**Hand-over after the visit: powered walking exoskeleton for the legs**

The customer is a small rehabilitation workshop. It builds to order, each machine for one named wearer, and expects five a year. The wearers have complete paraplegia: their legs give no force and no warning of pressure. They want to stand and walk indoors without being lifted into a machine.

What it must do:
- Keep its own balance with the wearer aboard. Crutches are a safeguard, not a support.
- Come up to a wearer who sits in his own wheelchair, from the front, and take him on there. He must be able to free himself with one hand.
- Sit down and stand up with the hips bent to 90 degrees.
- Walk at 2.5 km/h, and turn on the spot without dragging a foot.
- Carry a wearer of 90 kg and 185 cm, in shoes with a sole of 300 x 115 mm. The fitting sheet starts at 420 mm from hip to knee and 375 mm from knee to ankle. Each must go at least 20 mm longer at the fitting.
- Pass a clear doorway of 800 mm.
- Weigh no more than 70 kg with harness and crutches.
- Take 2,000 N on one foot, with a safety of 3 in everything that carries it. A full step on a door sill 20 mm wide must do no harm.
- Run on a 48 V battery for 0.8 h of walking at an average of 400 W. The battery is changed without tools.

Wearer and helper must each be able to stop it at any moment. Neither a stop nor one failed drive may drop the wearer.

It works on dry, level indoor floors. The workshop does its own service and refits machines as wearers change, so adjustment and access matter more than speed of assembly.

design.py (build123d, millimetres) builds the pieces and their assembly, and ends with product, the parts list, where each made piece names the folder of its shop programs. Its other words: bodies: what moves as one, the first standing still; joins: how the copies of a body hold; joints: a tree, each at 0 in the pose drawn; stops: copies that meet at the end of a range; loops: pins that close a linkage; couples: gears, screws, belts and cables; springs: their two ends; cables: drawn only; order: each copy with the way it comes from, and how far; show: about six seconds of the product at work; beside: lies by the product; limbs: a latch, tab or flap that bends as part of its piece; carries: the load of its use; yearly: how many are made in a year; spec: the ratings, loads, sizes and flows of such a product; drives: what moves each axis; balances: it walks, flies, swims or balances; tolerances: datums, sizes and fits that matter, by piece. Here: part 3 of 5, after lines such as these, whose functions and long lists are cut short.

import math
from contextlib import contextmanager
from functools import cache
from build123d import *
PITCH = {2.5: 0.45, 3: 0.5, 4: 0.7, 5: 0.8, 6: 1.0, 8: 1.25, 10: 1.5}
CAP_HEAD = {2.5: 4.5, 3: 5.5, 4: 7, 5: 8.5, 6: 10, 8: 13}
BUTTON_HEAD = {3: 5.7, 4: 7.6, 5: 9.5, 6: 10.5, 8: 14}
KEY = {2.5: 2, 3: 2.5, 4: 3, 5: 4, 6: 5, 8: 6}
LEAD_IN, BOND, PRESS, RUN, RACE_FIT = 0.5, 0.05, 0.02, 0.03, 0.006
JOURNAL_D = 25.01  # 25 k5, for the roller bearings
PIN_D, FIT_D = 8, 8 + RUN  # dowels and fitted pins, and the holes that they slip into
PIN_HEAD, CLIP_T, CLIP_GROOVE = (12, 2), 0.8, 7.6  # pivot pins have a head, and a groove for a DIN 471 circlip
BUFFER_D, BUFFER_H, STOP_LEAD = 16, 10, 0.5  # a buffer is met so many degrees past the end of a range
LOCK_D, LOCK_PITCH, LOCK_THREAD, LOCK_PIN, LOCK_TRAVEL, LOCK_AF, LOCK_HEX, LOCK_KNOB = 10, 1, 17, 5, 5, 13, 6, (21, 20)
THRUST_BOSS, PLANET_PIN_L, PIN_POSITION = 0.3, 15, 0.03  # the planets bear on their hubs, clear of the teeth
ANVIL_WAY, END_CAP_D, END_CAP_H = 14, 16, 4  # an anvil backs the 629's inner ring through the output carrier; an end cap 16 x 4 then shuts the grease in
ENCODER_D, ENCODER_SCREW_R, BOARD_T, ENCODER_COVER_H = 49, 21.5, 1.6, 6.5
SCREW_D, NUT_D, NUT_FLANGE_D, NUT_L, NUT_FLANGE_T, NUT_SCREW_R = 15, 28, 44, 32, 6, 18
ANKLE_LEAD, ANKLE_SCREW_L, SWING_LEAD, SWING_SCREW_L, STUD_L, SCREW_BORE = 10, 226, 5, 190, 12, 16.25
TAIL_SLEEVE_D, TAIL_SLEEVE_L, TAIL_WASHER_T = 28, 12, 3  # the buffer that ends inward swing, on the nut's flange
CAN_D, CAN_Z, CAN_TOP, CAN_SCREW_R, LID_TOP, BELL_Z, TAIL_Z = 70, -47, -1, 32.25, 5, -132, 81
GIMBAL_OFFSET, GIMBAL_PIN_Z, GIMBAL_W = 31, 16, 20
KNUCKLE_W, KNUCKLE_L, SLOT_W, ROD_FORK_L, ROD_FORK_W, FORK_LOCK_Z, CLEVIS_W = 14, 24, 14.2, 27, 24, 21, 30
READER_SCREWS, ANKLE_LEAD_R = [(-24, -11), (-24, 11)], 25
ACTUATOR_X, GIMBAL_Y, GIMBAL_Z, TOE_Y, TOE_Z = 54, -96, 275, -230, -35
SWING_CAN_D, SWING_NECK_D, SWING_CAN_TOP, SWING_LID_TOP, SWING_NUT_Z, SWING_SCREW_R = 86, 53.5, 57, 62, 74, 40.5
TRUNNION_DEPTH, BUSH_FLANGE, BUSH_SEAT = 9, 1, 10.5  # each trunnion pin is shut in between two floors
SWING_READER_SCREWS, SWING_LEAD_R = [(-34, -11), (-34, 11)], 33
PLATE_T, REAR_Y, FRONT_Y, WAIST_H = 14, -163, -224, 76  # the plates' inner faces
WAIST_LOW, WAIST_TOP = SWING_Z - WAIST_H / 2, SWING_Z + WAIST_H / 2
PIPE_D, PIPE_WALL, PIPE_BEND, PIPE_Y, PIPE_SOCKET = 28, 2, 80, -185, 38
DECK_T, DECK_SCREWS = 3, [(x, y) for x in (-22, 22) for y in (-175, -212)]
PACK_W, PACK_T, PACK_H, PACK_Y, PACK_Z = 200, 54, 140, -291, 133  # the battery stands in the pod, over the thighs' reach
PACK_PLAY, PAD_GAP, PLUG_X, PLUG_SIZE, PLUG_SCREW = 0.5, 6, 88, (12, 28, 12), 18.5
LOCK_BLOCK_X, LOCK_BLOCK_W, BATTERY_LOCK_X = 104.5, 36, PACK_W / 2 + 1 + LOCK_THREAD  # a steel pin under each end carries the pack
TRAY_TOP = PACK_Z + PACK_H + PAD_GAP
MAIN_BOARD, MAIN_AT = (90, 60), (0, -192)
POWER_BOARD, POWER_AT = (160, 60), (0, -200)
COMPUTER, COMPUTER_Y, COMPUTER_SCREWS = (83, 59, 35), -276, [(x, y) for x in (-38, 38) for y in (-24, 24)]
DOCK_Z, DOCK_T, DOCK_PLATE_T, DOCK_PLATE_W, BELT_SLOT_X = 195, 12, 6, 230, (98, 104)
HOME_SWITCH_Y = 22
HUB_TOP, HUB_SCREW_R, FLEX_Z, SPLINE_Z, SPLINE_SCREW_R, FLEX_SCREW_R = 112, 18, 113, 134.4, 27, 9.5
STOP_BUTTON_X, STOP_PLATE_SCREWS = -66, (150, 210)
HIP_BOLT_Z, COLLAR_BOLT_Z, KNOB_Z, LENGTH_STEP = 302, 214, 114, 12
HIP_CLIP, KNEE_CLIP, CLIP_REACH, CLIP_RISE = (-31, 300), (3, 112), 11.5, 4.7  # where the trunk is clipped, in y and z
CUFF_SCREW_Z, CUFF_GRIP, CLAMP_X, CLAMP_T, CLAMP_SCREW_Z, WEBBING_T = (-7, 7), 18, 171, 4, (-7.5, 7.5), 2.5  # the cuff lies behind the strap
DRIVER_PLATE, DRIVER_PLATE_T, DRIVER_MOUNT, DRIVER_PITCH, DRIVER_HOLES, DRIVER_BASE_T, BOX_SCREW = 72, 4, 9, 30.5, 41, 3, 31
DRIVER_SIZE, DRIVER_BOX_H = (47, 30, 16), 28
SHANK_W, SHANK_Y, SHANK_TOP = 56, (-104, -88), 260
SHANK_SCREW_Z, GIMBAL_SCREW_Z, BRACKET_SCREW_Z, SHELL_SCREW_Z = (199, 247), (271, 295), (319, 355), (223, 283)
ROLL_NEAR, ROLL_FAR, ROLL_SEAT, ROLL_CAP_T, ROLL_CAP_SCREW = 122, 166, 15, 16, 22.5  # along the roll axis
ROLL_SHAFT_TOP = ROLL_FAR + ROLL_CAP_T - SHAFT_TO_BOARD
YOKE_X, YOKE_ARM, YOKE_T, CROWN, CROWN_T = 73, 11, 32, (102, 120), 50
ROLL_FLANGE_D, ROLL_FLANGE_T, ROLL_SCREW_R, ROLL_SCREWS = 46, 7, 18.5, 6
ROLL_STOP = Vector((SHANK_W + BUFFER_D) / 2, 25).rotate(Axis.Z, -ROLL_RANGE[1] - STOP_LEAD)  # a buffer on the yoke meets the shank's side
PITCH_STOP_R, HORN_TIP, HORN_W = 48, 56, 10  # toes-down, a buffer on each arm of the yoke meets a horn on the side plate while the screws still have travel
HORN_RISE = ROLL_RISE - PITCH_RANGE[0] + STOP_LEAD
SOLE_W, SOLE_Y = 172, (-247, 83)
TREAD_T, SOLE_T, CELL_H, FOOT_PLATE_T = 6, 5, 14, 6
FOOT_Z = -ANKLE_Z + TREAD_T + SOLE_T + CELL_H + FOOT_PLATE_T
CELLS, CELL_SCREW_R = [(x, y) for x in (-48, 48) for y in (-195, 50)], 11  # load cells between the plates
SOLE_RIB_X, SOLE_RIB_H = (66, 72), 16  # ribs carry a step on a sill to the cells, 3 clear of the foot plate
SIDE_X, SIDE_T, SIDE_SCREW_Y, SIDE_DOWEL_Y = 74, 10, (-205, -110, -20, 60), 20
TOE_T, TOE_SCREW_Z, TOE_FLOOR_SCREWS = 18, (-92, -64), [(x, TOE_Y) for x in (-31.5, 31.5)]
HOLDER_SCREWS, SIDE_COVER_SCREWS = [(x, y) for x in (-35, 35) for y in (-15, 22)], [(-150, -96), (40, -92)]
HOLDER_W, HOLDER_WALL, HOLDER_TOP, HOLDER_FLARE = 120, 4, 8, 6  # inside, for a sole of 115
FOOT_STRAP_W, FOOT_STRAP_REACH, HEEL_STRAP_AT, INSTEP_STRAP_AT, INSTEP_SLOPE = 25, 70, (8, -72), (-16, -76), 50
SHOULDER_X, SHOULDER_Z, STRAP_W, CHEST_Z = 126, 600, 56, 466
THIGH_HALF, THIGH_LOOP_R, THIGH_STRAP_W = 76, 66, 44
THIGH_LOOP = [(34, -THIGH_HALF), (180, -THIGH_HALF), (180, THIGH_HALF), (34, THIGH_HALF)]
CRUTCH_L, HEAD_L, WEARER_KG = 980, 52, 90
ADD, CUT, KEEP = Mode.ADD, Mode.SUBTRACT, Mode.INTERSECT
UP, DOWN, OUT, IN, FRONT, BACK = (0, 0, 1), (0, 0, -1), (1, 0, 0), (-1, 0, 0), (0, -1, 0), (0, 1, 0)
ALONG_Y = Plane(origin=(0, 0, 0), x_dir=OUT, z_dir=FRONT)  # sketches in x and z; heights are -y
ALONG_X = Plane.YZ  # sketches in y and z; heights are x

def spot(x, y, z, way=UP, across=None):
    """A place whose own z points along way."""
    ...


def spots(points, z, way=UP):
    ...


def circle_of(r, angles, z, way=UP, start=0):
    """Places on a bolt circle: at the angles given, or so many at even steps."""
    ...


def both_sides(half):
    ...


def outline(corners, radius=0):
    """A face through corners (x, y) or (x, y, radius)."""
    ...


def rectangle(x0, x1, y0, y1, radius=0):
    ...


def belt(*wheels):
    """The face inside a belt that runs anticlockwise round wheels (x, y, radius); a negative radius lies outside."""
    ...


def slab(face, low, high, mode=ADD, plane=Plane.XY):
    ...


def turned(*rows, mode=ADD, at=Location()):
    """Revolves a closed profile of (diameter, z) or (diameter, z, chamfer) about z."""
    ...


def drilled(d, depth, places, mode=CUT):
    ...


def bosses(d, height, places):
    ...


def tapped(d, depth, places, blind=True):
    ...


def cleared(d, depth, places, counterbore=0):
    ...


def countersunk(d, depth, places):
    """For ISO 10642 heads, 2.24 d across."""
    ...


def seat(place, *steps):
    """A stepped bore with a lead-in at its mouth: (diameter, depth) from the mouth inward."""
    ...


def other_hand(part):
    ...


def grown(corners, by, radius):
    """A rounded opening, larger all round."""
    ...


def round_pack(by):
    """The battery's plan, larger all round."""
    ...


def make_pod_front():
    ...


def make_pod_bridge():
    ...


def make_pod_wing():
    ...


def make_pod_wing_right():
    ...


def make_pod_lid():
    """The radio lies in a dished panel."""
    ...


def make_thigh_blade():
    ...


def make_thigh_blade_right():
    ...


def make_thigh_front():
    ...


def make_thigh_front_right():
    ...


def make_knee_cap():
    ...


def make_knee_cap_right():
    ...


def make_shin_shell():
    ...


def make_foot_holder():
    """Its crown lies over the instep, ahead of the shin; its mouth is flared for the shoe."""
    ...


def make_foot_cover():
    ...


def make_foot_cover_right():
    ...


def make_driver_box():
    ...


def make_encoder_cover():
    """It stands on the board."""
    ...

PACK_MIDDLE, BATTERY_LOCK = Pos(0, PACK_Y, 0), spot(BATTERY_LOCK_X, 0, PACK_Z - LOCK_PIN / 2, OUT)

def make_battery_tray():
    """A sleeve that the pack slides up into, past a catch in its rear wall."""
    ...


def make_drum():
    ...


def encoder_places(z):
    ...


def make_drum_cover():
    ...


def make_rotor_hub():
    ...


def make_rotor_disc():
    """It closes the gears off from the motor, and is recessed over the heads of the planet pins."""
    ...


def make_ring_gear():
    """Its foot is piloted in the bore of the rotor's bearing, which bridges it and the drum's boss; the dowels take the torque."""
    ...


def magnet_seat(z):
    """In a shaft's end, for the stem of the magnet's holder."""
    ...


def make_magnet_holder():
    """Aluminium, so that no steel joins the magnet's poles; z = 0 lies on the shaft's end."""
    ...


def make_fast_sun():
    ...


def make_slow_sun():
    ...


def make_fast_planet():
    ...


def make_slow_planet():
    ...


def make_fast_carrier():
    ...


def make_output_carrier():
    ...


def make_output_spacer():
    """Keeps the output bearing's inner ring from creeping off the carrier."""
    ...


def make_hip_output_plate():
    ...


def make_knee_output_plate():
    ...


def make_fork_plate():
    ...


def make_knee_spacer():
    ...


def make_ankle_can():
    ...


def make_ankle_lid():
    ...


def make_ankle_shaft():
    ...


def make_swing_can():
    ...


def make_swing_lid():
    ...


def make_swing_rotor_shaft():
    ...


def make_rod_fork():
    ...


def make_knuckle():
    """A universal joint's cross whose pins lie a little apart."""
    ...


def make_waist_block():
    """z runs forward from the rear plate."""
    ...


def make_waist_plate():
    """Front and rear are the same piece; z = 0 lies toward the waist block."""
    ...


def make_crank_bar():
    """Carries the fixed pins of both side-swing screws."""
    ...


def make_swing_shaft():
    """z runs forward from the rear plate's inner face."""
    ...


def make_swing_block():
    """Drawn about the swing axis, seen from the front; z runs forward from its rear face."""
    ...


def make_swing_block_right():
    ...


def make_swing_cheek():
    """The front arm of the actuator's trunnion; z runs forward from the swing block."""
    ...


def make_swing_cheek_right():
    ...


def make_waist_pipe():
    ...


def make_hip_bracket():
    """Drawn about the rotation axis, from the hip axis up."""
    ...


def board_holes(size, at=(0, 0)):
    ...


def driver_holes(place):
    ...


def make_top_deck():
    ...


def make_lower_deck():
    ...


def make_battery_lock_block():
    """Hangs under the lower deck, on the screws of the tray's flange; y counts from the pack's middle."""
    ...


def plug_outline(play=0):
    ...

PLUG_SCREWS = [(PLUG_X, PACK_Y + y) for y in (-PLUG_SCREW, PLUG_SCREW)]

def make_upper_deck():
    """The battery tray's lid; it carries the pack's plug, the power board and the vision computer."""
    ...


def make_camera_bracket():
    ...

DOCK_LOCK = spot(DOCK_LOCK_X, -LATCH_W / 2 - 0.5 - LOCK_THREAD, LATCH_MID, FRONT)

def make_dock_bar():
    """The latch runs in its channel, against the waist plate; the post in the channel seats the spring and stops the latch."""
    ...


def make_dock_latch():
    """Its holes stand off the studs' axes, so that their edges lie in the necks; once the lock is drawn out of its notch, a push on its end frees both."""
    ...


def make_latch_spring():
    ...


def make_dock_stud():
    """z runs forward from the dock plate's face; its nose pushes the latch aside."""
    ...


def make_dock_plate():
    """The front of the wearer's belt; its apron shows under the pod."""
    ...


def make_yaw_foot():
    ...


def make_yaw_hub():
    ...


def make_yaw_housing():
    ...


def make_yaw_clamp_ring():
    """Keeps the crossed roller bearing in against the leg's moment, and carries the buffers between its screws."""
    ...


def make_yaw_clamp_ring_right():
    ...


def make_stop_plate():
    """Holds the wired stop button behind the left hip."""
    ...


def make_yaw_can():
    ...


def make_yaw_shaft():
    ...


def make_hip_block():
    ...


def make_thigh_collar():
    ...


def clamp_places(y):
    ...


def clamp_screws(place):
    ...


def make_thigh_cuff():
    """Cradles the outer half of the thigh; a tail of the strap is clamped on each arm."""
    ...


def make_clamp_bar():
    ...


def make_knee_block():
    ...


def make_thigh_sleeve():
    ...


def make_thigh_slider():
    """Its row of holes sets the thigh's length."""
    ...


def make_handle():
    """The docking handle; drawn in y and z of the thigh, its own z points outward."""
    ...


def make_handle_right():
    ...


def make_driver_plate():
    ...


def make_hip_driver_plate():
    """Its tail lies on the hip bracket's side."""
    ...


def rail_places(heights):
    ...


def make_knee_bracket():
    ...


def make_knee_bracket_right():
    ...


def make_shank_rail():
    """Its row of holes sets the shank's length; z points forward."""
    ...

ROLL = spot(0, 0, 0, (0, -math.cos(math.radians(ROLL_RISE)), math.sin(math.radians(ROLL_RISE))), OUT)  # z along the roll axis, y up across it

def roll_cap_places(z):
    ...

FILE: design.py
def make_shank():
    """Drawn about the roll axis."""
    half = SHANK_W / 2
    across = lambda y, z: tuple((ROLL.inverse() * Pos(0, y, z)).position)[1:]
    front, rear = SHANK_Y
    with BuildPart() as shank:
        slab(outline([(-half, ROLL_NEAR), (half, ROLL_NEAR), (*across(rear, 150), 30), across(rear, SHANK_TOP), across(front, SHANK_TOP), (*across(front, 150), 30), (half + 4, ROLL_FAR, 12), (-half, ROLL_FAR)], 2), -half, half, plane=ALONG_X)
        seat(spot(0, 0, ROLL_NEAR, DOWN), (47 - PRESS, ROLL_SEAT), (42, ROLL_FAR - ROLL_NEAR))
        seat(spot(0, 0, ROLL_FAR), (47 - PRESS, ROLL_SEAT))
        tapped(3, 8, roll_cap_places(ROLL_FAR))
        cleared(6, rear - front, [ROLL.inverse() * p for p in rail_places(SHANK_SCREW_Z)], counterbore=7)
    return shank.part


def make_roll_shaft():
    """Its flange is screwed to the yoke, and takes the leg's moment off the fit."""
    low = CROWN[0] - ROLL_FLANGE_T
    with BuildPart() as shaft:
        turned((0, low), (ROLL_FLANGE_D, low, LEAD_IN), (ROLL_FLANGE_D, CROWN[0]), (JOURNAL_D, CROWN[0]), (JOURNAL_D, ROLL_FAR - 2), (25, ROLL_FAR - 1), (25, ROLL_SHAFT_TOP, 0.8), (0, ROLL_SHAFT_TOP))
        magnet_seat(ROLL_SHAFT_TOP)
        drilled(14, 50, [spot(0, 0, low, DOWN)])
        tapped(4, ROLL_FLANGE_T, circle_of(ROLL_SCREW_R, ROLL_SCREWS, low, DOWN), blind=False)
    return shaft.part


def make_roll_shield():
    """Spaces the near bearing off the yoke, and keeps its grease in."""
    with BuildPart() as shield:
        turned((25.1, CROWN[1]), (48, CROWN[1]), (48, ROLL_NEAR - 0.4), (31, ROLL_NEAR - 0.4), (31, ROLL_NEAR), (25.1, ROLL_NEAR))
    return shield.part


def make_roll_cap():
    half = SHANK_W / 2
    with BuildPart() as cap:
        slab(rectangle(-half, half, -half, half, 4), 0, ROLL_CAP_T)
        seat(spot(0, 0, 0, DOWN), (41, 9), (33, ROLL_CAP_T))
        cleared(3, ROLL_CAP_T, roll_cap_places(ROLL_CAP_T), counterbore=6.5)
        tapped(2.5, 5.5, circle_of(ENCODER_SCREW_R, 2, ROLL_CAP_T))
    return cap.part


def roll_stop_places():
    return spots(both_sides([(ROLL_STOP.X, ROLL_STOP.Y)]), CROWN[1])


def pitch_stop_places():
    return [spot(hand * YOKE_X, 0, PITCH_STOP_R, (hand, 0, 0)) for hand in (1, -1)]


def make_yoke():
    """Drawn about the roll axis; the pitch axis is its x."""
    inner, half, shoulder = YOKE_X - YOKE_ARM, YOKE_T / 2, 50
    with BuildPart() as yoke:
        slab(outline(both_sides([(31, CROWN[0], 11), (inner, 74, 11), (inner, -half), (YOKE_X, -half), (YOKE_X, 86, 12), (shoulder, 107, 7.5), (shoulder, CROWN[1], 2)])), -half, half, plane=ALONG_Y)
        slab(outline([(-half, -half, half), (half, -half, half), (half, 130), (-half, 130)]), -YOKE_X, YOKE_X, KEEP, ALONG_X)
        slab(rectangle(-CROWN_T / 2, CROWN_T / 2, -CROWN_T / 2, 0), *CROWN)  # wall round the roll shaft
        slab(rectangle(-shoulder, shoulder, *CROWN, 2), -CROWN_T / 2, 0, plane=ALONG_Y)
        for hand in (1, -1):  # pockets in the arms
            slab(rectangle(-9, 9, 18, PITCH_STOP_R - 10, 6), *sorted((hand * YOKE_X, hand * (YOKE_X - 4))), CUT, ALONG_X)
        seat(spot(0, 0, CROWN[1]), (25 - PRESS, CROWN[1] - CROWN[0]))
        cleared(4, CROWN[1] - CROWN[0], circle_of(ROLL_SCREW_R, ROLL_SCREWS, CROWN[1]), counterbore=4.5)
        tapped(8, 8, roll_stop_places())
        tapped(8, YOKE_ARM, pitch_stop_places(), blind=False)
        drilled(12 - PRESS, YOKE_ARM, [spot(hand * YOKE_X, 0, 0, (hand, 0, 0)) for hand in (1, -1)])
    return yoke.part


def make_pitch_pin():
    with BuildPart() as pin:
        turned((0, -YOKE_ARM), (12, -YOKE_ARM, LEAD_IN), (12, 0), (16, 0), (16, SIDE_X - YOKE_X), (12, SIDE_X - YOKE_X), (12, SIDE_X - YOKE_X + 8, LEAD_IN), (0, SIDE_X - YOKE_X + 8))
    return pin.part


def clevis_slots(low, high, y0, y1):
    for x in (-ACTUATOR_X, ACTUATOR_X):
        slab(rectangle(x - SLOT_W / 2, x + SLOT_W / 2, low, high, 3.5), y0, y1, CUT, ALONG_Y)


def clevis_pins(y, z):
    return [spot(hand * (ACTUATOR_X + CLEVIS_W / 2), y, z, (hand, 0, 0)) for hand in (1, -1)]


def make_gimbal_bar():
    end, low = ACTUATOR_X + CLEVIS_W / 2, GIMBAL_Z - 8
    with BuildPart() as bar:
        slab(outline(both_sides([(SHANK_W / 2, SHANK_TOP + 2), (SHANK_W / 2, GIMBAL_Z + 9, 5.2), (end - CLEVIS_W, GIMBAL_Z + 9, 5.2), (end - CLEVIS_W, low), (end, low), (end, 303, 9)]), 2), -SHANK_Y[1], -SHANK_Y[0], plane=ALONG_Y)
        clevis_slots(low - 5, GIMBAL_Z + 15, -SHANK_Y[1], -SHANK_Y[0])
        drilled(PIN_D - PRESS, CLEVIS_W, clevis_pins(GIMBAL_Y, GIMBAL_Z))
        cleared(6, SHANK_Y[1] - SHANK_Y[0], rail_places(GIMBAL_SCREW_Z), counterbore=7)
    return bar.part


# ---------------------------------------------------------------- Foot
def sole_outline(inset=0):
    return rectangle(inset - SOLE_W / 2, SOLE_W / 2 - inset, SOLE_Y[0] + inset, SOLE_Y[1] - inset, 12 - inset)


def cell_screws():
    return [(x + dx, y) for x, y in CELLS for dx in (-CELL_SCREW_R, CELL_SCREW_R)]


def under_sides(rows):
    return [(hand * (SIDE_X + SIDE_T / 2), y) for hand in (1, -1) for y in rows]


def make_tread():
    with BuildPart() as tread:
        slab(sole_outline(2), 0, TREAD_T)
    return tread.part


def make_sole_plate():
    (_, toe), (_, heel) = CELLS[:2]
    with BuildPart() as sole:
        slab(sole_outline(), 0, SOLE_T)
        for hand in (1, -1):
            slab(rectangle(*(hand * x for x in SOLE_RIB_X), toe - 20, heel + 20, 2), SOLE_T, SOLE_RIB_H)
        for y0, y1 in ((-172, -78), (-66, 28)):
            for x0, x1 in ((-SOLE_RIB_X[0], -6), (6, SOLE_RIB_X[0])):
                slab(rectangle(x0, x1, y0, y1, 10), 0, SOLE_T, CUT)
        for y0, y1 in ((-234, -184), (40, 70)):
            slab(rectangle(-26, 26, y0, y1, 10), 0, SOLE_T, CUT)
        countersunk(4, SOLE_T, spots(cell_screws(), 0, DOWN))
    return sole.part


def make_foot_plate():
    with BuildPart() as plate:
        slab(sole_outline(), 0, FOOT_PLATE_T)
        for half, y0, y1 in ((30, -214, -184), (62, -172, -136), (62, -124, -88), (62, -76, -36), (24, -22, 30), (30, 42, 70)):
            slab(rectangle(-half, half, y0, y1, 10), 0, FOOT_PLATE_T, CUT)
        countersunk(6, FOOT_PLATE_T, spots(CELLS, FOOT_PLATE_T))
        cleared(5, FOOT_PLATE_T, spots(under_sides(SIDE_SCREW_Y) + TOE_FLOOR_SCREWS, FOOT_PLATE_T))
        drilled(5 + RUN, FOOT_PLATE_T, spots(under_sides([SIDE_DOWEL_Y]), FOOT_PLATE_T))
        tapped(4, FOOT_PLATE_T, spots(HOLDER_SCREWS, FOOT_PLATE_T), blind=False)
    return plate.part


def make_side_plate():
    """Drawn in y and z of the foot; its own z points outward."""
    toe, heel = TOE_Y - TOE_T / 2, SOLE_Y[1] - 8
    horn = [(*tuple(Vector(BUFFER_D / 2 + behind, r).rotate(Axis.Z, 90 - HORN_RISE))[:2], 4) for behind, r in ((HORN_W, HORN_TIP), (0, HORN_TIP), (0, 22))]
    with BuildPart() as plate:
        slab(outline([(toe, FOOT_Z, 0), (heel, FOOT_Z, 0), (heel, FOOT_Z + 18), (34, -72, 25), (21, 21, 30), *horn, (-21, 19, 14), (-30, -40, 12), (toe + 26, -40, 12), (toe, -52)], 4), 0, SIDE_T)
        slab(outline([(-32, -52), (toe + 36, -52), (toe + 46, -84), (-150, -86, 30), (-32, -74)], 7), 0, SIDE_T, CUT)
        slab(outline([(-20, -28), (17, -28), (24, -76), (-20, -72)], 7), 0, SIDE_T, CUT)
        seat(spot(0, 0, 0, DOWN), (28 - PRESS, 8), (24, SIDE_T))
        cleared(5, SIDE_T, spots([(TOE_Y, z) for z in TOE_SCREW_Z], SIDE_T), counterbore=5.2)
        tapped(4, SIDE_T, spots(SIDE_COVER_SCREWS, SIDE_T), blind=False)
        tapped(5, 11.5, [spot(y, FOOT_Z, SIDE_T / 2, FRONT) for y in SIDE_SCREW_Y])
        drilled(5 - PRESS, 8, [spot(SIDE_DOWEL_Y, FOOT_Z, SIDE_T / 2, FRONT)])  # a dowel under the bearing sets it in line with the other
    return plate.part


def make_side_plate_right():
    return other_hand(make_side_plate())


def make_toe_bridge():
    end, y0, y1 = ACTUATOR_X + CLEVIS_W / 2, -TOE_Y - TOE_T / 2, -TOE_Y + TOE_T / 2
    with BuildPart() as bridge:
        slab(outline(both_sides([(SIDE_X, FOOT_Z, 0), (SIDE_X, -54, 0), (end, -48, 6), (end, TOE_Z + 8), (end - CLEVIS_W, TOE_Z + 8), (end - CLEVIS_W, -54, 7)]), 2), y0, y1, plane=ALONG_Y)
        clevis_slots(TOE_Z - 12, TOE_Z + 14, y0, y1)
        slab(rectangle(-24, 24, -96, -64, 7), y0, y1, CUT, ALONG_Y)
        for x in (-47, 47):
            slab(rectangle(x - 8, x + 8, -94, -62, 7), y0, y1, CUT, ALONG_Y)
        drilled(PIN_D - PRESS, CLEVIS_W, clevis_pins(TOE_Y, TOE_Z))
        tapped(5, 13, [spot(hand * SIDE_X, TOE_Y, z, (hand, 0, 0)) for hand in (1, -1) for z in TOE_SCREW_Z])
        tapped(5, 11.5, spots(TOE_FLOOR_SCREWS, FOOT_Z, DOWN))
    return bridge.part


def make_foam_pad():
    with BuildPart() as pad:
        slab(rectangle(-20, 20, 0, 70, 8), 0, 8)
    return pad.part


def make_shin_pad():
    with BuildPart() as pad:
        slab(rectangle(-26, 26, -22, 22, 8), 0, 12)
    return pad.part


# ---------------------------------------------------------------- Crutch heads
HEAD_LOCK = spot(0, -21, 12, FRONT)


def make_control_head():
    """Is pressed over the nose of a crutch's grip and locked by a set screw; it holds a button."""
    with BuildPart() as head:
        turned((29.91, 0, LEAD_IN), (42, 0, 2), (42, HEAD_L, 5), (16, HEAD_L), (16, HEAD_L - 10), (29.91, HEAD_L - 10))
        drilled(6, 8, [spot(0, -21, 32, FRONT)])  # its lead
        tapped(3, 7, [HEAD_LOCK], blind=False)
    return head.part


# ---------------------------------------------------------------- Bare boards
def board(face, holes, d):
    with BuildPart() as piece:
        slab(face, 0, BOARD_T)
        drilled(d, BOARD_T, holes)
    return piece.part


def make_encoder_board():
    with BuildSketch() as disc:
        Circle(ENCODER_D / 2)
    return board(disc.sketch, encoder_places(BOARD_T), 2.7)


def square_board(size):
    return board(rectangle(-size[0] / 2, size[0] / 2, -size[1] / 2, size[1] / 2, 3), spots(board_holes(size), BOARD_T), 3.2)


def make_main_board():
    return square_board(MAIN_BOARD)


def make_damper_board():
    """It plugs into the top of a servo drive."""
    return board(rectangle(-DRIVER_SIZE[0] / 2, DRIVER_SIZE[0] / 2, -DRIVER_SIZE[1] / 2, DRIVER_SIZE[1] / 2, 2), driver_holes(Pos(0, 0, BOARD_T)), 3.2)


def make_power_board():
    with BuildPart() as piece:
        add(square_board(POWER_BOARD))
        drilled(2.4, BOARD_T, [spot(46.6, 12.25, BOARD_T)])  # peg of the fuse holder
    return piece.part


# ---------------------------------------------------------------- Bought parts, to their sizes
def socket(size, top, depth):
    with BuildSketch() as key:
        RegularPolygon(size / 2, 6, major_radius=False)
    slab(key.sketch, top - depth, top, CUT)


def make_cap_screw(d, length):
    with BuildPart() as screw:
        turned((0, -length), (d, -length, 0.1 * d), (d, 0), (CAP_HEAD[d], 0), (CAP_HEAD[d], d, 0.08 * d), (0, d))
        socket(KEY[d], d, 0.55 * d)
    return screw.part


def make_button_screw(d, length):
    with BuildPart() as screw:
        turned((0, -length), (d, -length, 0.1 * d), (d, 0), (BUTTON_HEAD[d], 0), (BUTTON_HEAD[d], 0.1 * d), (0.85 * BUTTON_HEAD[d], 0.33 * d), (0.9 * d, 0.55 * d), (0, 0.55 * d))
        socket(0.65 * d, 0.55 * d, 0.33 * d)
    return screw.part


def make_countersunk_screw(d, length):
    with BuildPart() as screw:
        turned((0, -length), (d, -length, 0.1 * d), (d, -0.62 * d), (2.24 * d, 0), (0, 0))
        socket(0.65 * d, 0, 0.38 * d)
    return screw.part


def make_tapping_screw(d, length):
    with BuildPart() as screw:
        turned((0, -length), (0.6, -length), (d, 0.8 * d - length), (d, 0), (1.9 * d, 0), (1.9 * d, 0.83 * d, 0.32 * d), (0, 0.83 * d))
    return screw.part


def make_set_screw(length):
    with BuildPart() as screw:
        turned((0, -length), (3, -length, 0.35), (3, 0), (0, 0))
        socket(1.5, 0, 1.9)
    return screw.part


def fitted_shank():
    """A ground shoulder that ends in a thread."""
    turned((0, -91), (6, -91, 0.6), (6, -80), (PIN_D, -80, 0.3), (PIN_D, 0), (0, 0))


def make_shoulder_screw():
    with BuildPart() as screw:
        fitted_shank()
        turned((0, 0), (13, 0), (13, 5.5, 0.5), (0, 5.5))
        socket(4, 5.5, 3.3)
    return screw.part


def make_p_clip():
    with BuildPart() as clip:
        slab(rectangle(0, 16.5, -5, 5), 0, 2.4)
        bosses(2 * CLIP_RISE, 10, [spot(0, 5, CLIP_RISE + 0.01, BACK)])
        drilled(7, 10, [spot(0, 5, CLIP_RISE, BACK)])
        drilled(4.4, 2.4, [spot(CLIP_REACH, 0, 2.4)])
    return clip.part


def make_cable_tie():
    """Drawn round a waist pipe and the trunk on top of it."""
    with BuildPart() as tie:
        for more, mode in ((1.2, ADD), (0, CUT)):
            slab(belt((0, 0, PIPE_D / 2 + more), (-1.3, 21, 3.8 + more)), -1.8, 1.8, mode)
        slab(rectangle(-3.2, 3.2, -PIPE_D / 2 - 4.6, -PIPE_D / 2 - 0.6), -3.1, 3.1)
    return tie.part


def make_nylon_insert_nut():
    with BuildPart() as nut:
        with BuildSketch():
            RegularPolygon(5, 6, major_radius=False)
        extrude(amount=5.2)
        turned((0, 5.2), (9.4, 5.2), (8, 7), (0, 7))
        drilled(6, 7, [spot(0, 0, 7)])
    return nut.part


def make_pin(d, length):
    with BuildPart() as pin:
        turned((0, 0), (d, 0, 0.1 * d), (d, length, 0.1 * d), (0, length))
    return pin.part


def make_planet_pin():
    with BuildPart() as pin:
        turned((0, 0), (5, 0, LEAD_IN), (5, PLANET_PIN_L), (10, PLANET_PIN_L), (10, PLANET_PIN_L + 1, 0.2), (0, PLANET_PIN_L + 1))
    return pin.part


def make_pivot_pin(grip):
    """Its head bears on z = 0."""
    groove = (-grip - 0.1, -grip - 0.2 - CLIP_T)
    with BuildPart() as pin:
        turned((0, groove[1] - 1.5), (PIN_D, groove[1] - 1.5, LEAD_IN), (PIN_D, groove[1]), (CLIP_GROOVE, groove[1]), (CLIP_GROOVE, groove[0]), (PIN_D, groove[0]), (PIN_D, 0), (PIN_HEAD[0], 0), (*PIN_HEAD, LEAD_IN), (0, PIN_HEAD[1]))
    return pin.part


def make_circlip():
    inner, lug, gap = CLIP_GROOVE / 2, 3.2, 1.8
    with BuildSketch() as flat:
        with Locations((0, 0.3)):
            Circle(inner + 1.2)
        add(rectangle(-3.3, 3.3, -inner - lug, -0.6 * inner))
        Circle(inner + lug, mode=KEEP)
        Circle(inner, mode=CUT)
        add(rectangle(-gap / 2, gap / 2, -inner - 2 * lug, 0), mode=CUT)
    with BuildPart() as clip:
        slab(flat.sketch, 0, CLIP_T)
        drilled(1.2, CLIP_T, spots(both_sides([(2.1, -5.4)]), CLIP_T))
    return clip.part


def make_ring(bore, outside, width, low=0):
    with BuildPart() as ring:
        turned((bore, low), (outside, low), (outside, low + width), (bore, low + width))
    return ring.part


def race(bore, outside):
    return round(bore + 0.32 * (outside - bore), 1)


def make_inner_ring(bore, outside, width):
    return make_ring(bore, race(bore, outside), width)


def make_outer_ring(bore, outside, width):
    """With the balls and seals, which lie a little under the faces."""
    inner, land = race(bore, outside), outside - 0.32 * (outside - bore)
    with BuildPart() as ring:
        turned((inner + 0.06, 0.3), (land, 0.3), (land, 0), (outside, 0, 0.2), (outside, width, 0.2), (land, width), (land, width - 0.3), (inner + 0.06, width - 0.3))
    return ring.part


# Taper roller bearing 32005, from its data sheet
TAPER_BORE = 25  # bore
TAPER_OD = 47  # outside diameter
TAPER_T = 15  # width in all, back to back
TAPER_B = 15  # width of the inner ring
TAPER_CW = 11.5  # width of the outer ring
TAPER_RI = 0.6  # inner ring: corner radius at the back, smallest
TAPER_RO = 0.6  # outer ring: corner radius at the back, smallest
TAPER_ROLLER = 5.2  # roller diameter, middle
TAPER_N = 19  # rollers
TAPER_ANGLE = 15.996  # outer raceway from the axis
TAPER_LEAN = 13.995  # roller axis from the shaft's axis
TAPER_APEX = -65.17  # height where the cones meet
TAPER_S = 74.429  # from there to the roller's middle


def make_taper_outer_ring():
    slope = math.tan(math.radians(TAPER_ANGLE))
    with BuildPart() as ring:
        Cylinder(TAPER_OD / 2, TAPER_CW, align=(Align.CENTER, Align.CENTER, Align.MIN))
        fillet(ring.edges().filter_by(GeomType.CIRCLE).sort_by(Axis.Z)[0], TAPER_RO)
        Cone(0.04 - TAPER_APEX * slope, 0.04 + (TAPER_CW - TAPER_APEX) * slope, TAPER_CW, align=(Align.CENTER, Align.CENTER, Align.MIN), mode=Mode.SUBTRACT)
    return ring.part


def make_taper_inner_ring():
    half = math.radians(TAPER_ANGLE - TAPER_LEAN)  # the roller's own taper
    slope = math.tan(math.radians(TAPER_LEAN) - half)
    long = 0.68 * TAPER_B
    low, high = TAPER_T - 0.87 * TAPER_B, TAPER_T - 0.19 * TAPER_B  # the raceway lies between two ribs
    r_low, r_high = (low - TAPER_APEX) * slope + 0.05, (high - TAPER_APEX) * slope + 0.05
    cage = (TAPER_BORE + TAPER_OD) / 4 + 0.2 * TAPER_ROLLER
    flare = 0.41 * TAPER_B * math.tan(math.radians(TAPER_LEAN))
    with BuildPart() as ring:
        with Locations((0, 0, (low + high) / 2)):
            Cone(cage - flare, cage + flare, 0.82 * TAPER_B)
            Cone(cage - flare - 0.12 * TAPER_ROLLER, cage + flare - 0.12 * TAPER_ROLLER, 0.82 * TAPER_B, mode=Mode.SUBTRACT)
        with Locations(*[Rot(0, 0, 360 * k / TAPER_N) * Pos(0, 0, TAPER_APEX) * Rot(0, TAPER_LEAN, 0) * Pos(0, 0, TAPER_S) for k in range(TAPER_N)]):
            Cone((TAPER_S - long / 2) * math.tan(half), (TAPER_S + long / 2) * math.tan(half), long)
        with BuildSketch(Plane.XZ):
            Polygon((TAPER_BORE / 2, TAPER_T - TAPER_B), (r_low + 0.12 * TAPER_ROLLER, TAPER_T - TAPER_B), (r_low + 0.12 * TAPER_ROLLER, low), (r_low, low), (r_high, high),
                    (r_high + 0.35 * TAPER_ROLLER, high), (r_high + 0.35 * TAPER_ROLLER, TAPER_T), (TAPER_BORE / 2, TAPER_T), align=None)
        revolve(axis=Axis.Z)
        fillet(ring.edges().filter_by(GeomType.CIRCLE).group_by(Axis.Z)[-1].sort_by(SortBy.RADIUS)[0], TAPER_RI)
    return ring.part


def make_lock_nut(d, outside, height):
    with BuildPart() as nut:
        turned((d, 0), (d + 3.5, 0), (outside, 1.5), (outside, height, 0.4), (d, height))
        with PolarLocations(outside / 2, 4):
            Box(4, 4, 3 * height, mode=CUT)
    return nut.part


def make_flanged_bush():
    with BuildPart() as bush:
        turned((PIN_D + 0.04, BUSH_FLANGE - 9.5), (10, BUSH_FLANGE - 9.5), (10, 0), (15, 0), (15, BUSH_FLANGE), (PIN_D + 0.04, BUSH_FLANGE))
    return bush.part


def make_grommet(hole, length, bore, flange):
    with BuildPart() as grommet:
        turned((bore, -length), (1.03 * hole, -length), (1.03 * hole, 0), (flange, 0), (flange, 1), (bore, 1))
    return grommet.part


def make_end_cap():
    """Its shut face lies on z = 0; the rubber rim is 0.2 over its bore."""
    with BuildPart() as cap:
        turned((0, 0), (END_CAP_D + 0.2, 0), (END_CAP_D + 0.2, END_CAP_H, LEAD_IN), (END_CAP_D - 3, END_CAP_H), (END_CAP_D - 3, 1.2), (0, 1.2))
    return cap.part


def make_stator(outside, bore, stack):
    return make_ring(bore, outside, stack)


def make_windings(outside, bore, stack, head, coils):
    with BuildPart() as windings:
        for low in (-head, stack):
            turned((bore + 4, low, 1), (outside - 5.5, low, 1), (outside - 5.5, low + head, 1), (bore + 4, low + head, 1))
            with Locations((0, 0, low + head * (low > 0))):
                with PolarLocations((outside + bore) / 4, coils):
                    Box(outside / 2, 0.8, head, mode=CUT)
    return windings.part


def make_ball_nut():
    """Its flange's bearing face lies on z = 0, its body below."""
    with BuildPart() as nut:
        turned((SCREW_D + 0.1, -NUT_L), (NUT_D, -NUT_L, LEAD_IN), (NUT_D, 0), (NUT_FLANGE_D, 0), (NUT_FLANGE_D, NUT_FLANGE_T, LEAD_IN), (SCREW_D + 0.1, NUT_FLANGE_T))
        cleared(3, NUT_FLANGE_T, circle_of(NUT_SCREW_R, 4, NUT_FLANGE_T, start=45), counterbore=3)
    return nut.part


def make_ball_screw(length, tail):
    with BuildPart() as screw:
        turned((0, -STUD_L), (10, -STUD_L, 1), (10, 0), (SCREW_D, 0, 1), (SCREW_D, length, 1), (0, length))
        tapped(tail, 12, [spot(0, 0, length)])
    return screw.part


def make_encoder_reader(screws, gap_r, low, high):
    """Stands on the lid, beside the ring."""
    (x, y), _ = screws
    with BuildPart() as reader:
        slab(rectangle(x - 6, -gap_r - 0.6, -18, 18, 2), low, high)
        cleared(2.5, high - low, spots(screws, high), counterbore=0)
        drilled(5, high - low - 6, spots(screws, high))
    return reader.part


def make_circular_spline():
    with BuildPart() as spline:
        turned((43.3, 0), (60, 0, 0.6), (60, 6.5, 0.6), (43.3, 6.5))
        drilled(3.5, 6.5, circle_of(SPLINE_SCREW_R, 12, 6.5))
    return spline.part


def make_flexspline():
    low = FLEX_Z - SPLINE_Z
    with BuildPart() as cup:
        turned((11, low), (27.2, low), (27.2, low + 0.3), (38.7, low + 0.3), (42.4, low + 2.1), (42.4, -0.5), (42.9, 0), (42.9, 6.5), (41.3, 6.5), (41.3, low + 2.3), (38.2, low + 0.8), (27.2, low + 0.8), (27.2, low + 3.6), (11, low + 3.6))
        drilled(5.5, 3.6, circle_of(FLEX_SCREW_R, 6, low + 3.6, start=30))
    return cup.part


def make_wave_generator():
    with BuildPart() as plug:
        turned((8, 0), (41, 0), (41, 6.2), (18.8, 6.2), (18.8, 11.1), (8, 11.1))
        drilled(3, 6, [spot(9.4, 0, 8.8, OUT)])
    return plug.part


def make_buffer(d, height, stud, length):
    with BuildPart() as buffer:
        turned((0, -length), (stud, -length), (stud, 0), (d, 0), (d, height, 1), (0, height))
    return buffer.part


def make_lock_body():
    with BuildPart() as body:
        with BuildSketch():
            RegularPolygon(LOCK_AF / 2, 6, major_radius=False)
        extrude(amount=LOCK_HEX)
        turned((0, -LOCK_THREAD), (LOCK_D, -LOCK_THREAD, 0.6), (LOCK_D, 0), (0, 0))
        drilled(LOCK_PIN + 0.06, LOCK_HEX + LOCK_THREAD, [Pos(0, 0, LOCK_HEX)])
    return body.part


def make_lock_pin():
    """With its knob; drawn with the pin out."""
    tip, (d, height) = -LOCK_THREAD - LOCK_TRAVEL, LOCK_KNOB
    with BuildPart() as pin:
        turned((0, tip), (LOCK_PIN, tip, 0.4), (LOCK_PIN, LOCK_HEX), (LOCK_AF, LOCK_HEX), (LOCK_AF, LOCK_HEX + 7), (d, LOCK_HEX + 12), (d, LOCK_HEX + height, 3), (0, LOCK_HEX + height))
    return pin.part


def make_home_switch():
    """Its hexagon bears on z = 0; its plunger is drawn pressed in by 1.5."""
    with BuildPart() as switch:
        with BuildSketch():
            RegularPolygon(5, 6, major_radius=False)
        extrude(amount=12)
        turned((0, -DOCK_T), (3, -DOCK_T, 0.5), (3, 1.5 - DOCK_T), (8, 1.5 - DOCK_T, 0.5), (8, 0), (0, 0))
    return switch.part


def make_star_knob():
    with BuildPart() as knob:
        fitted_shank()
        turned((0, 0), (13, 0), (13, 8), (32, 11), (32, 19, 2), (0, 19))
        drilled(9, 12, circle_of(17.5, 6, 20))
    return knob.part


def make_servo_drive():
    length, width, height = DRIVER_SIZE
    with BuildPart() as drive:
        slab(rectangle(-length / 2, length / 2, -width / 2, width / 2, 1), 0, DRIVER_BASE_T)
        slab(rectangle(-17, 17, -width / 2, width / 2, 1), DRIVER_BASE_T, height)
        slab(rectangle(-13, 13, -3, 3), height - 7, height, CUT)  # socket with its phases, supply, enable line and ready output
        cleared(3, DRIVER_BASE_T, driver_holes(Pos(0, 0, DRIVER_BASE_T)))
    return drive.part


def make_board_post(height, stud):
    with BuildPart() as post:
        with BuildSketch():
            RegularPolygon(2.75, 6, major_radius=False)
        extrude(amount=height)
        bosses(3, stud, [Pos(0, 0, 0)])
        drilled(3, 6.5, [Pos(0, 0, height)])
    return post.part


def make_battery():
    top = PACK_Z + PACK_H
    with BuildPart() as pack:
        slab(round_pack(0), PACK_Z, top)
        chamfer(pack.faces().sort_by(Axis.Z)[-1].edges(), 2)
        slab(plug_outline(0.5), top - PLUG_SIZE[2] - 0.5, top, CUT)
        drilled(12, 1, [spot(-30, PACK_Y, PACK_Z, DOWN)])  # its sunk on/off button
        drilled(15, 12, [spot(30, PACK_Y, PACK_Z, DOWN)])  # its charging socket
    return pack.part


def make_battery_plug():
    top = TRAY_TOP + DECK_T
    with BuildPart() as plug:
        slab(plug_outline(), PACK_Z + PACK_H - PLUG_SIZE[2], top)
        chamfer(plug.faces().sort_by(Axis.Z)[0].edges(), 1.5)
        slab(rectangle(PLUG_X - 8, PLUG_X + 8, PACK_Y - PLUG_SCREW - 4.5, PACK_Y + PLUG_SCREW + 4.5, 3), top, top + 3)
        cleared(3, 3, spots(PLUG_SCREWS, top + 3))
    return plug.part


def make_vision_computer():
    width, depth, height = COMPUTER
    with BuildPart() as computer:
        slab(rectangle(-width / 2, width / 2, -depth / 2, depth / 2, 2), 0, height)
        with GridLocations(7, 0, 11, 1):  # fins
            with Locations((0, 0, height)):
                Box(4, depth, 16, mode=CUT)
        drilled(3, 6, spots(COMPUTER_SCREWS, 0, DOWN))
    return computer.part


def make_depth_camera():
    with BuildPart() as camera:
        slab(rectangle(-47, 47, -13, 13, 3), 0, 24)
        bosses(13, 3, spots([(x, 0) for x in (-29, 2, 25)], 27))
        drilled(8, 1, spots([(x, 0) for x in (-29, 2, 25)], 27))
        drilled(3, 5, driver_holes(Rot(180, 0, 0)))
    return camera.part


def make_stereo_camera():
    with BuildPart() as camera:
        slab(rectangle(-56, 56, -10, 10, 5), 0, 28)
        drilled(3, 5, driver_holes(Rot(180, 0, 0)))
    return camera.part


def make_radio():
    with BuildPart() as radio:
        slab(rectangle(-47, 47, -22, 22, 3), 0, 14)
        slab(rectangle(14, 34, -30, -20, 2), 2, 10)  # aerial
    return radio.part


def make_load_cell():
    with BuildPart() as cell:
        turned((0, 0), (32, 0), (32, CELL_H - 2, 1), (14, CELL_H - 2), (14, CELL_H), (0, CELL_H))
        drilled(6, 9, [spot(0, 0, CELL_H)])
        drilled(4, 8, spots([(x, 0) for x in (-CELL_SCREW_R, CELL_SCREW_R)], 0, DOWN))
    return cell.part


def band(corners, radius, thickness):
    """The section of a closed strap."""
    with BuildSketch() as sketch:
        add(grown(corners, thickness, radius))
        add(outline(corners, radius), mode=CUT)
    return sketch.sketch


def make_thigh_strap():
    """Round the thigh, with a tail for each arm of the cuff; the front tail's loose end lies over the cover."""
    low, high, outer = COLLAR_BOLT_Z - THIGH_STRAP_W / 2, COLLAR_BOLT_Z + THIGH_STRAP_W / 2, THIGH_HALF + WEBBING_T
    with BuildPart() as pad:
        slab(band(THIGH_LOOP, THIGH_LOOP_R, 7), low - 62, high + 38)
        slab(rectangle(-40, 92, low - 60, high + 36, 55), -20, 100, KEEP, ALONG_Y)
    with BuildPart() as strap:
        slab(band(THIGH_LOOP, THIGH_LOOP_R, WEBBING_T), low, high)
        slab(outline([(110, -THIGH_HALF), (110, -outer), (184, -outer), (258, -69), (286, -61), (285.5, -58.5), (258, -66.5), (184, -THIGH_HALF)]), low, high)
        slab(rectangle(110, CLAMP_X + 14, THIGH_HALF, outer), low, high)
        slab(rectangle(106, 148, -outer - 6, -THIGH_HALF, 3), low - 3, high + 3)  # buckle
        slab(rectangle(238, 262, -75, -66.5, 2), low - 3, high + 3)  # keeper
        add(pad.part)
        cleared(5, WEBBING_T, [hole for place in clamp_places(outer) for hole in clamp_screws(place)])
    return strap.part


def make_thigh_strap_right():
    return other_hand(make_thigh_strap())


def make_foot_strap():
    """Arches over +z from a slot in each wall of the foot holder; its ends are turned back and sewn."""
    inner, outer, half = HOLDER_W / 2 - 2, HOLDER_W / 2 + HOLDER_WALL, FOOT_STRAP_W / 2
    with BuildPart() as strap:
        slab(band(both_sides([(inner, -60), (inner, FOOT_STRAP_REACH)]), 50, 2), -half, half, plane=ALONG_Y)
        slab(rectangle(-80, 80, -20, 20), -70, 0, CUT)
        for hand in (1, -1):
            slab(outline([(hand * x, z) for x, z in ((inner, 0), (outer, 0), (outer, -7), (outer + 2, -7), (outer + 2, 2), (inner, 2))]), -half, half, plane=ALONG_Y)
        slab(rectangle(-14, 14, -half - 2, half + 2, 3), FOOT_STRAP_REACH, FOOT_STRAP_REACH + 6)  # buckle
    return strap.part


def make_calf_strap():
    with BuildPart() as strap:
        slab(band([(-65, -64), (65, -64), (65, 62), (-65, 62)], 30, 2), 240, 278)
        slab(rectangle(-80, 80, -90, -36), 230, 290, CUT)
    return strap.part

def make_harness():
    """Put on in the wheelchair: a waist belt and a back pad with two shoulder straps and a chest strap."""
    front, belt_z = REAR_Y + PLATE_T + DOCK_T + DOCK_PLATE_T, (WAIST_LOW + 4, WAIST_TOP - 4)
    edges = [(-STRAP_W / 2 - 8, SHOULDER_Z + 5), (-STRAP_W / 2, 480), (20, 390), (-10, 200), (30, 200), (STRAP_W + 14, 390), (STRAP_W / 2, 490), (STRAP_W / 2 - 8, SHOULDER_Z + 5)]
    with BuildPart() as strap:
        slab(band([(-128, 215), (114, 215), (114, SHOULDER_Z - 8), (-88, SHOULDER_Z - 8), (-128, 470)], 70, 7), 60, 260, plane=ALONG_X)
        slab(outline([(SHOULDER_X + x, z) for x, z in edges]), -140, 150, KEEP, ALONG_Y)
        slab(rectangle(0, 300, -60, 60), 150, 300, CUT)
        slab(rectangle(SHOULDER_X + 16, SHOULDER_X + 54, 398, 436, 6), 130, 141, plane=ALONG_Y)  # buckle
        slab(rectangle(SHOULDER_X - 24, SHOULDER_X + 8, -50, -14, 4), SHOULDER_Z - 5, SHOULDER_Z + 3)  # adjuster
    right = other_hand(strap.part)
    with BuildPart() as harness:
        slab(band([(-176, front + 3), (176, front + 3), (176, 112), (-176, 112)], 82, 3), *belt_z)
        slab(Pos(-155, front + 24) * Rot(0, 0, -45) * rectangle(-22, 22, -6, 4, 3), belt_z[0] + 6, belt_z[1] - 6)  # the belt's buckle
        for hand in (1, -1):  # loops through the dock plate's slots
            bar = (hand * BELT_SLOT_X[1], hand * DOCK_PLATE_W / 2)
            slab(rectangle(bar[0] - 2 * hand, bar[1] + 2 * hand, front - DOCK_PLATE_T - 2, front + 4) - rectangle(*bar, front - DOCK_PLATE_T, front), *belt_z)
        slab(rectangle(-150, 150, WAIST_LOW + 20, 420, 30), -124, -113, plane=ALONG_Y)
        for hand in (1, -1):  # hip pads
            slab(outline([(-62, WAIST_LOW + 30), (-52, 10), (22, 10), (32, WAIST_LOW + 30)], 22), *sorted((hand * 177, hand * 198)), plane=ALONG_X)
        add([strap.part, right])
        slab(rectangle(-SHOULDER_X, SHOULDER_X, CHEST_Z - 10, CHEST_Z + 10), 125, 128, plane=ALONG_Y)
        slab(rectangle(-22, 22, CHEST_Z - 14, CHEST_Z + 14, 5), 123, 133, plane=ALONG_Y)  # buckle
    return harness.part


CRUTCH_GRIP = spot(0, -125, CRUTCH_L, FRONT)


def make_crutch():
    """z runs up the tube from the tip, the grip points to -y."""
    bend = Pos(0, 0, CRUTCH_L) * Rot(-14, 0, 0)
    with BuildPart() as crutch:
        turned((0, 30), (19, 30), (19, 440), (28, 440, 2), (28, 470, 2), (22, 470), (22, 770), (29, 770, 2), (29, 800, 1), (25, 800), (25, CRUTCH_L - 45), (33, CRUTCH_L - 25), (33, CRUTCH_L + 18, 4), (0, CRUTCH_L + 18))
        turned((0, -25), (30, -25, 2), (30, 0), (34, 0), (34, 100, 3), (28, 125), (0, 125), at=CRUTCH_GRIP * Rot(180, 0, 0))
        turned((0, 0), (22, 0), (22, 190, 3), (0, 190), at=bend)
        turned((80, 160), (88, 160, 1), (88, 195, 1), (80, 195), at=bend * Pos(0, -50, 0))
    return crutch.part


def make_crutch_tip():
    with BuildPart() as tip:
        turned((0, 0), (42, 0, 3), (42, 14), (34, 20), (34, 23), (37, 24), (37, 29), (34, 30), (37, 31), (37, 36), (34, 37), (36, 45), (26, 75), (18.4, 75), (18.4, 30), (0, 30))
    return tip.part


def make_button(head, height):
    with BuildPart() as button:
        turned((0, -20), (16, -20), (16, 0), (21, 0), (21, 3), (head, 4), (head, height, 2), (0, height))
    return button.part


# ---------------------------------------------------------------- The pieces: how each is built, and what it is
PIECES, BUILDERS = {}, {}
ALLOY, PLAIN_ALLOY, GEAR_STEEL, TOUGH_STEEL, NYLON = "aluminium 7075-T6", "aluminium 6061-T6", "case-hardening steel 16MnCr5", "alloy steel 42CrMo4", "PA12"
DARK, GREY, BLACK = "#34363a anodised aluminium", "#56585c anodised aluminium", "#1d1e21 plastic"


def made(material, finish, *builders, **more):
    for builder in builders:
        folder = builder.__name__.removeprefix("make_")
        name = folder.replace("_", " ").capitalize()
        PIECES[name], BUILDERS[name] = {"folder": folder, "material": material, "finish": finish, **more}, builder


def bought(name, sold_as, builder, *sizes, **more):
    PIECES[name], BUILDERS[name] = {"bought": sold_as, **more}, lambda: builder(*sizes)


def thread(male, d, start, end, pitch=None):
    return {"male": male, "d": d, "pitch": pitch or PITCH[d], "from": list(start), "to": list(end)}


def lock_thread(place, length):
    return thread(False, LOCK_D, place.position, (place * Pos(0, 0, -length)).position, LOCK_PITCH)


made(ALLOY, DARK, make_drum, make_drum_cover, make_hip_output_plate, make_knee_output_plate, make_fork_plate, make_knee_spacer, make_waist_block, make_waist_plate, make_crank_bar, make_swing_block,
     make_swing_block_right, make_swing_cheek, make_swing_cheek_right, make_hip_bracket, make_yaw_foot, make_yaw_housing, make_yaw_can, make_hip_block, make_thigh_collar, make_knee_block,
     make_thigh_sleeve, make_thigh_slider, make_knee_bracket, make_knee_bracket_right, make_shank_rail, make_shank, make_yoke, make_gimbal_bar, make_side_plate, make_side_plate_right, make_toe_bridge)
made(ALLOY, GREY, make_rotor_hub, make_rotor_disc, make_ankle_can, make_ankle_lid, make_ankle_shaft, make_swing_can, make_swing_lid, make_swing_rotor_shaft, make_yaw_hub, make_roll_cap)
made(ALLOY, "anodised aluminium", make_rod_fork)
made(ALLOY, DARK, make_handle, make_handle_right)
made(PLAIN_ALLOY, DARK, make_top_deck, make_lower_deck, make_driver_plate, make_foot_plate)
made(TOUGH_STEEL, "#2c2d30 paint", make_waist_pipe)
made(GEAR_STEEL, "steel", make_fast_sun, make_slow_sun, make_fast_planet, make_slow_planet)
made(TOUGH_STEEL, "steel", make_ring_gear, make_fast_carrier, make_output_carrier, make_swing_shaft, make_yaw_shaft, make_roll_shaft, make_pitch_pin)
made("phosphor bronze", "phosphor bronze", make_knuckle)
made(NYLON, BLACK, make_pod_front, make_pod_bridge, make_pod_wing, make_pod_wing_right, make_pod_lid, make_thigh_blade, make_thigh_blade_right, make_thigh_front, make_thigh_front_right, make_knee_cap, make_knee_cap_right, make_shin_shell,
     make_foot_holder, make_foot_cover, make_foot_cover_right, make_driver_box, make_encoder_cover, make_battery_tray, make_camera_bracket)
made("acetal (POM)", BLACK, make_control_head, threads=[thread(False, 16, (0, 0, HEAD_L), (0, 0, HEAD_L - 10), 1), thread(False, 3, HEAD_LOCK.position, (HEAD_LOCK * Pos(0, 0, -6)).position)])
made("rubber", "black rubber", make_tread)
made("foam", "black foam", make_foam_pad)
made("FR4", "green", make_encoder_board, make_main_board, make_power_board)
made(TOUGH_STEEL, "steel", make_output_spacer, make_roll_shield)
made("foam", "black foam", make_shin_pad)
made(ALLOY, DARK, make_sole_plate, make_thigh_cuff)
made(ALLOY, DARK, make_dock_bar, threads=[lock_thread(DOCK_LOCK, LOCK_THREAD), thread(False, 8, (0, HOME_SWITCH_Y, 0), (0, HOME_SWITCH_Y, DOCK_T))])
made(PLAIN_ALLOY, DARK, make_upper_deck, make_dock_plate, make_clamp_bar)
made(PLAIN_ALLOY, DARK, make_stop_plate, threads=[thread(False, 16, (STOP_BUTTON_X, 0, 0), (STOP_BUTTON_X, 0, DECK_T), 1)])
made("stainless steel 304", "stainless steel", make_dock_latch, make_latch_spring)
made(TOUGH_STEEL, "blackened steel", make_dock_stud, make_yaw_clamp_ring, make_yaw_clamp_ring_right)
made("FR4", "green", make_damper_board)
made(PLAIN_ALLOY, "aluminium", make_magnet_holder)
made(PLAIN_ALLOY, DARK, make_hip_driver_plate)
made(ALLOY, DARK, make_battery_lock_block, threads=[lock_thread(BATTERY_LOCK, BATTERY_LOCK_X - LOCK_BLOCK_X)])

SCREW_KINDS = {"Cap": ("ISO4762", make_cap_screw), "Button": ("ISO7380", make_button_screw), "Countersunk": ("ISO10642", make_countersunk_screw)}
BEARINGS = {  # as sold, bore, outside, width, grams
    "6815": ("thin section ball bearing 6815-2RS, 75 x 95 x 10", 75, 95, 10, 150), "6810": ("full complement thin section ball bearing 6810-2RS, 50 x 65 x 7, 11 kN static", 50, 65, 7, 58),
    "6805": ("BEARING 6805", 25, 37, 7, 0), "6804": ("BEARING 6804", 20, 32, 7, 0), "629": ("BEARING 629", 9, 26, 8, 0), "NJ1005": ("cylindrical roller bearing NJ1005, 25 x 47 x 12", 25, 47, 12, 90),
    "625": ("BEARING 625", 5, 16, 5, 0), "6001": ("BEARING 6001", 12, 28, 8, 0), "6901": ("BEARING 6901", 12, 24, 6, 0), "MR105": ("pair of miniature ball bearings MR105, 5 x 10 x 8", 5, 10, 8, 2.4),
    "7805": ("angular contact ball bearing 71805, 25 x 37 x 7", 25, 37, 7, 21), "7808": ("angular contact ball bearing 71808, 40 x 52 x 7", 40, 52, 7, 32),
    "RB5013": ("crossed roller bearing RB5013 UU, sealed on both sides, 50 x 80 x 13", 50, 80, 13, 270)}
for code, (sold_as, *sizes, grams) in BEARINGS.items():
    for ring, builder, share in (("inner", make_inner_ring, 0.35), ("outer", make_outer_ring, 0.65)):
        bought(f"Bearing {code} {ring} ring", sold_as, builder, *sizes, **({"material": "bearing steel 100Cr6", "finish": "bright steel", "grams": round(grams * share, 1)} if grams else {}))
for ring, builder, grams in (("inner", make_taper_inner_ring, 74), ("outer", make_taper_outer_ring, 36)):
    bought(f"Bearing 32005 {ring} ring", "taper roller bearing 32005, 25 x 47 x 15", builder, material="bearing steel 100Cr6", finish="ground steel", grams=grams)

MOTORS = {  # as sold; stator's outside, bore, stack and end windings; rotor's bore and overhang; coils; grams of stack, windings and rotor
    "Drum": ("frameless torque motor 127 x 18, bore 82, 48 V, 4.6 N m, 12 N m peak", 127, 97, 18, 6.5, 82, 1.5, 36, (470, 330, 290)),
    "Ankle": ("frameless torque motor 60 x 18, bore 24, 48 V, 0.55 N m, 1.6 N m peak", 60, 38, 18, 4.5, 24, 2, 12, (140, 85, 95)),
    "Swing": ("frameless torque motor 76 x 20, bore 38, 48 V, 1.2 N m, 3.6 N m peak", 76, 52, 20, 5, 38, 2, 18, (225, 135, 160)),
    "Yaw": ("frameless torque motor 60 x 10, bore 20, 48 V, 0.35 N m, 1 N m peak", 60, 38, 10, 4.5, 20, 2, 12, (80, 60, 75))}
for kind, (sold_as, outside, bore, stack, head, shaft, over, coils, grams) in MOTORS.items():
    bought(f"{kind} motor stator", sold_as, make_stator, outside, bore, stack, material="laminated silicon steel", finish="steel", grams=grams[0])
    bought(f"{kind} motor windings", sold_as, make_windings, outside, bore, stack, head, coils, material="copper, potted", finish="copper", grams=grams[1])
    bought(f"{kind} motor rotor", sold_as, make_ring, shaft, bore - 1.2, stack + 2 * over, -over, material="steel ring with neodymium magnets", finish="nickel", grams=grams[2])

STEEL = {"material": "bearing steel 100Cr6", "finish": "bright steel"}
for kind, lead, length, tail in (("Ankle", ANKLE_LEAD, ANKLE_SCREW_L, 5), ("Swing", SWING_LEAD, SWING_SCREW_L, 8)):
    sold_as = f"ball screw and nut {SCREW_D} x {lead}, thread {length} long, 8 kN"
    bought(f"{kind} ball screw", sold_as, make_ball_screw, length, tail, **STEEL, grams=round(1.25 * length), threads=[thread(True, 10, (0, 0, 0), (0, 0, -STUD_L)), thread(False, tail, (0, 0, length), (0, 0, length - 12))])
    bought(f"{kind} ball nut", sold_as, make_ball_nut, **STEEL, grams=140)
for kind, bore, outside, screws, heights in (("Ankle", 18.5, 32, READER_SCREWS, (LID_TOP, 20)), ("Swing", NUT_FLANGE_D, 52, SWING_READER_SCREWS, (SWING_LID_TOP, SWING_NUT_Z))):
    sold_as = f"magnetic encoder ring and reader {outside}, absolute 18 bit, multi-turn with backup cell"
    bought(f"{kind} encoder ring", sold_as, make_ring, bore + BOND, outside, 7, material="stainless steel", finish="dark grey steel", grams=28)
    bought(f"{kind} encoder reader", sold_as, make_encoder_reader, screws, outside / 2, *heights, material="PBT-GF30", finish="#e6e6e2 plastic", grams=10)
for name, builder, grams, more in (("circular spline", make_circular_spline, 75, {}), ("flexspline", make_flexspline, 30, {}), ("wave generator", make_wave_generator, 45, {"threads": [thread(False, 3, (4, 0, 8.8), (9.4, 0, 8.8))]})):
    bought(f"Strain wave {name}", "strain wave reducer, high-torque cup component set 17, 100 to 1, 31 N m, 70 N m peak", builder, material="alloy steel", finish="bright steel", grams=grams, **more)
for d, outside, width, grams in ((5, 9, 9, 2), (8, 12, 10, 3)):
    bought(f"Needle bearing {d}", f"drawn cup needle bearing HK{d:02}{width:02}, {d} x {outside} x {width}", make_ring, d + 0.04, outside, width, **STEEL, grams=grams)
for d, length in ((3, 12), (5, 14), (8, 12), (8, 18), (8, 20), (8, 24), (8, 28), (8, 35)):
    bought(f"Pin {d}x{length}", f"hardened dowel pin ISO 8734 {d} x {length}", make_pin, d, length, **STEEL, grams=round(0.0061 * d * d * length, 1))
bought("Planet pin", f"hardened and ground headed pin 5 m6 x {PLANET_PIN_L}, head 10 x 1", make_planet_pin, **STEEL, grams=2.9)
for grip in (GIMBAL_W, ROD_FORK_W, CLEVIS_W):
    bought(f"Pivot pin 8x{grip}", f"hardened pivot pin 8 m6 with head and circlip groove, grip {grip}", make_pivot_pin, grip, **STEEL, grams=round(0.39 * grip + 2.7, 1))
bought("Circlip 8", "shaft circlip DIN 471 8 x 0.8, groove 7.6 x 0.9", make_circlip, material="spring steel", finish="blackened steel", grams=0.2, flexible=True)
for d, outside, height, pitch, grams in ((12, 22, 4, 1, 7), (20, 32, 6, 1, 20), (25, 38, 7, 1.5, 25)):
    bought(f"Lock nut M{d}", f"shaft nut DIN 981 M{d} x {pitch}, set with high-strength thread lock", make_lock_nut, d, outside, height, material="steel C45", finish="blackened steel", grams=grams, threads=[thread(False, d, (0, 0, 0), (0, 0, height), pitch)])
bought("Nut M6", "ISO7040 M6", make_nylon_insert_nut)
bought("Washer M6", "ISO7089 M6", make_ring, 6.4, 12, 1.6)
bought("Tail washer", f"hardened washer 8.4 x {TAIL_SLEEVE_D} x {TAIL_WASHER_T}, 300 HV", make_ring, 8.4, TAIL_SLEEVE_D, TAIL_WASHER_T, material="steel C45, hardened", finish="blackened steel", grams=13)
bought("Shim 5", "shim washer DIN 988 5 x 10 x 0.5", make_ring, 5.1, 10, 0.5, material="steel", finish="steel", grams=0.2)
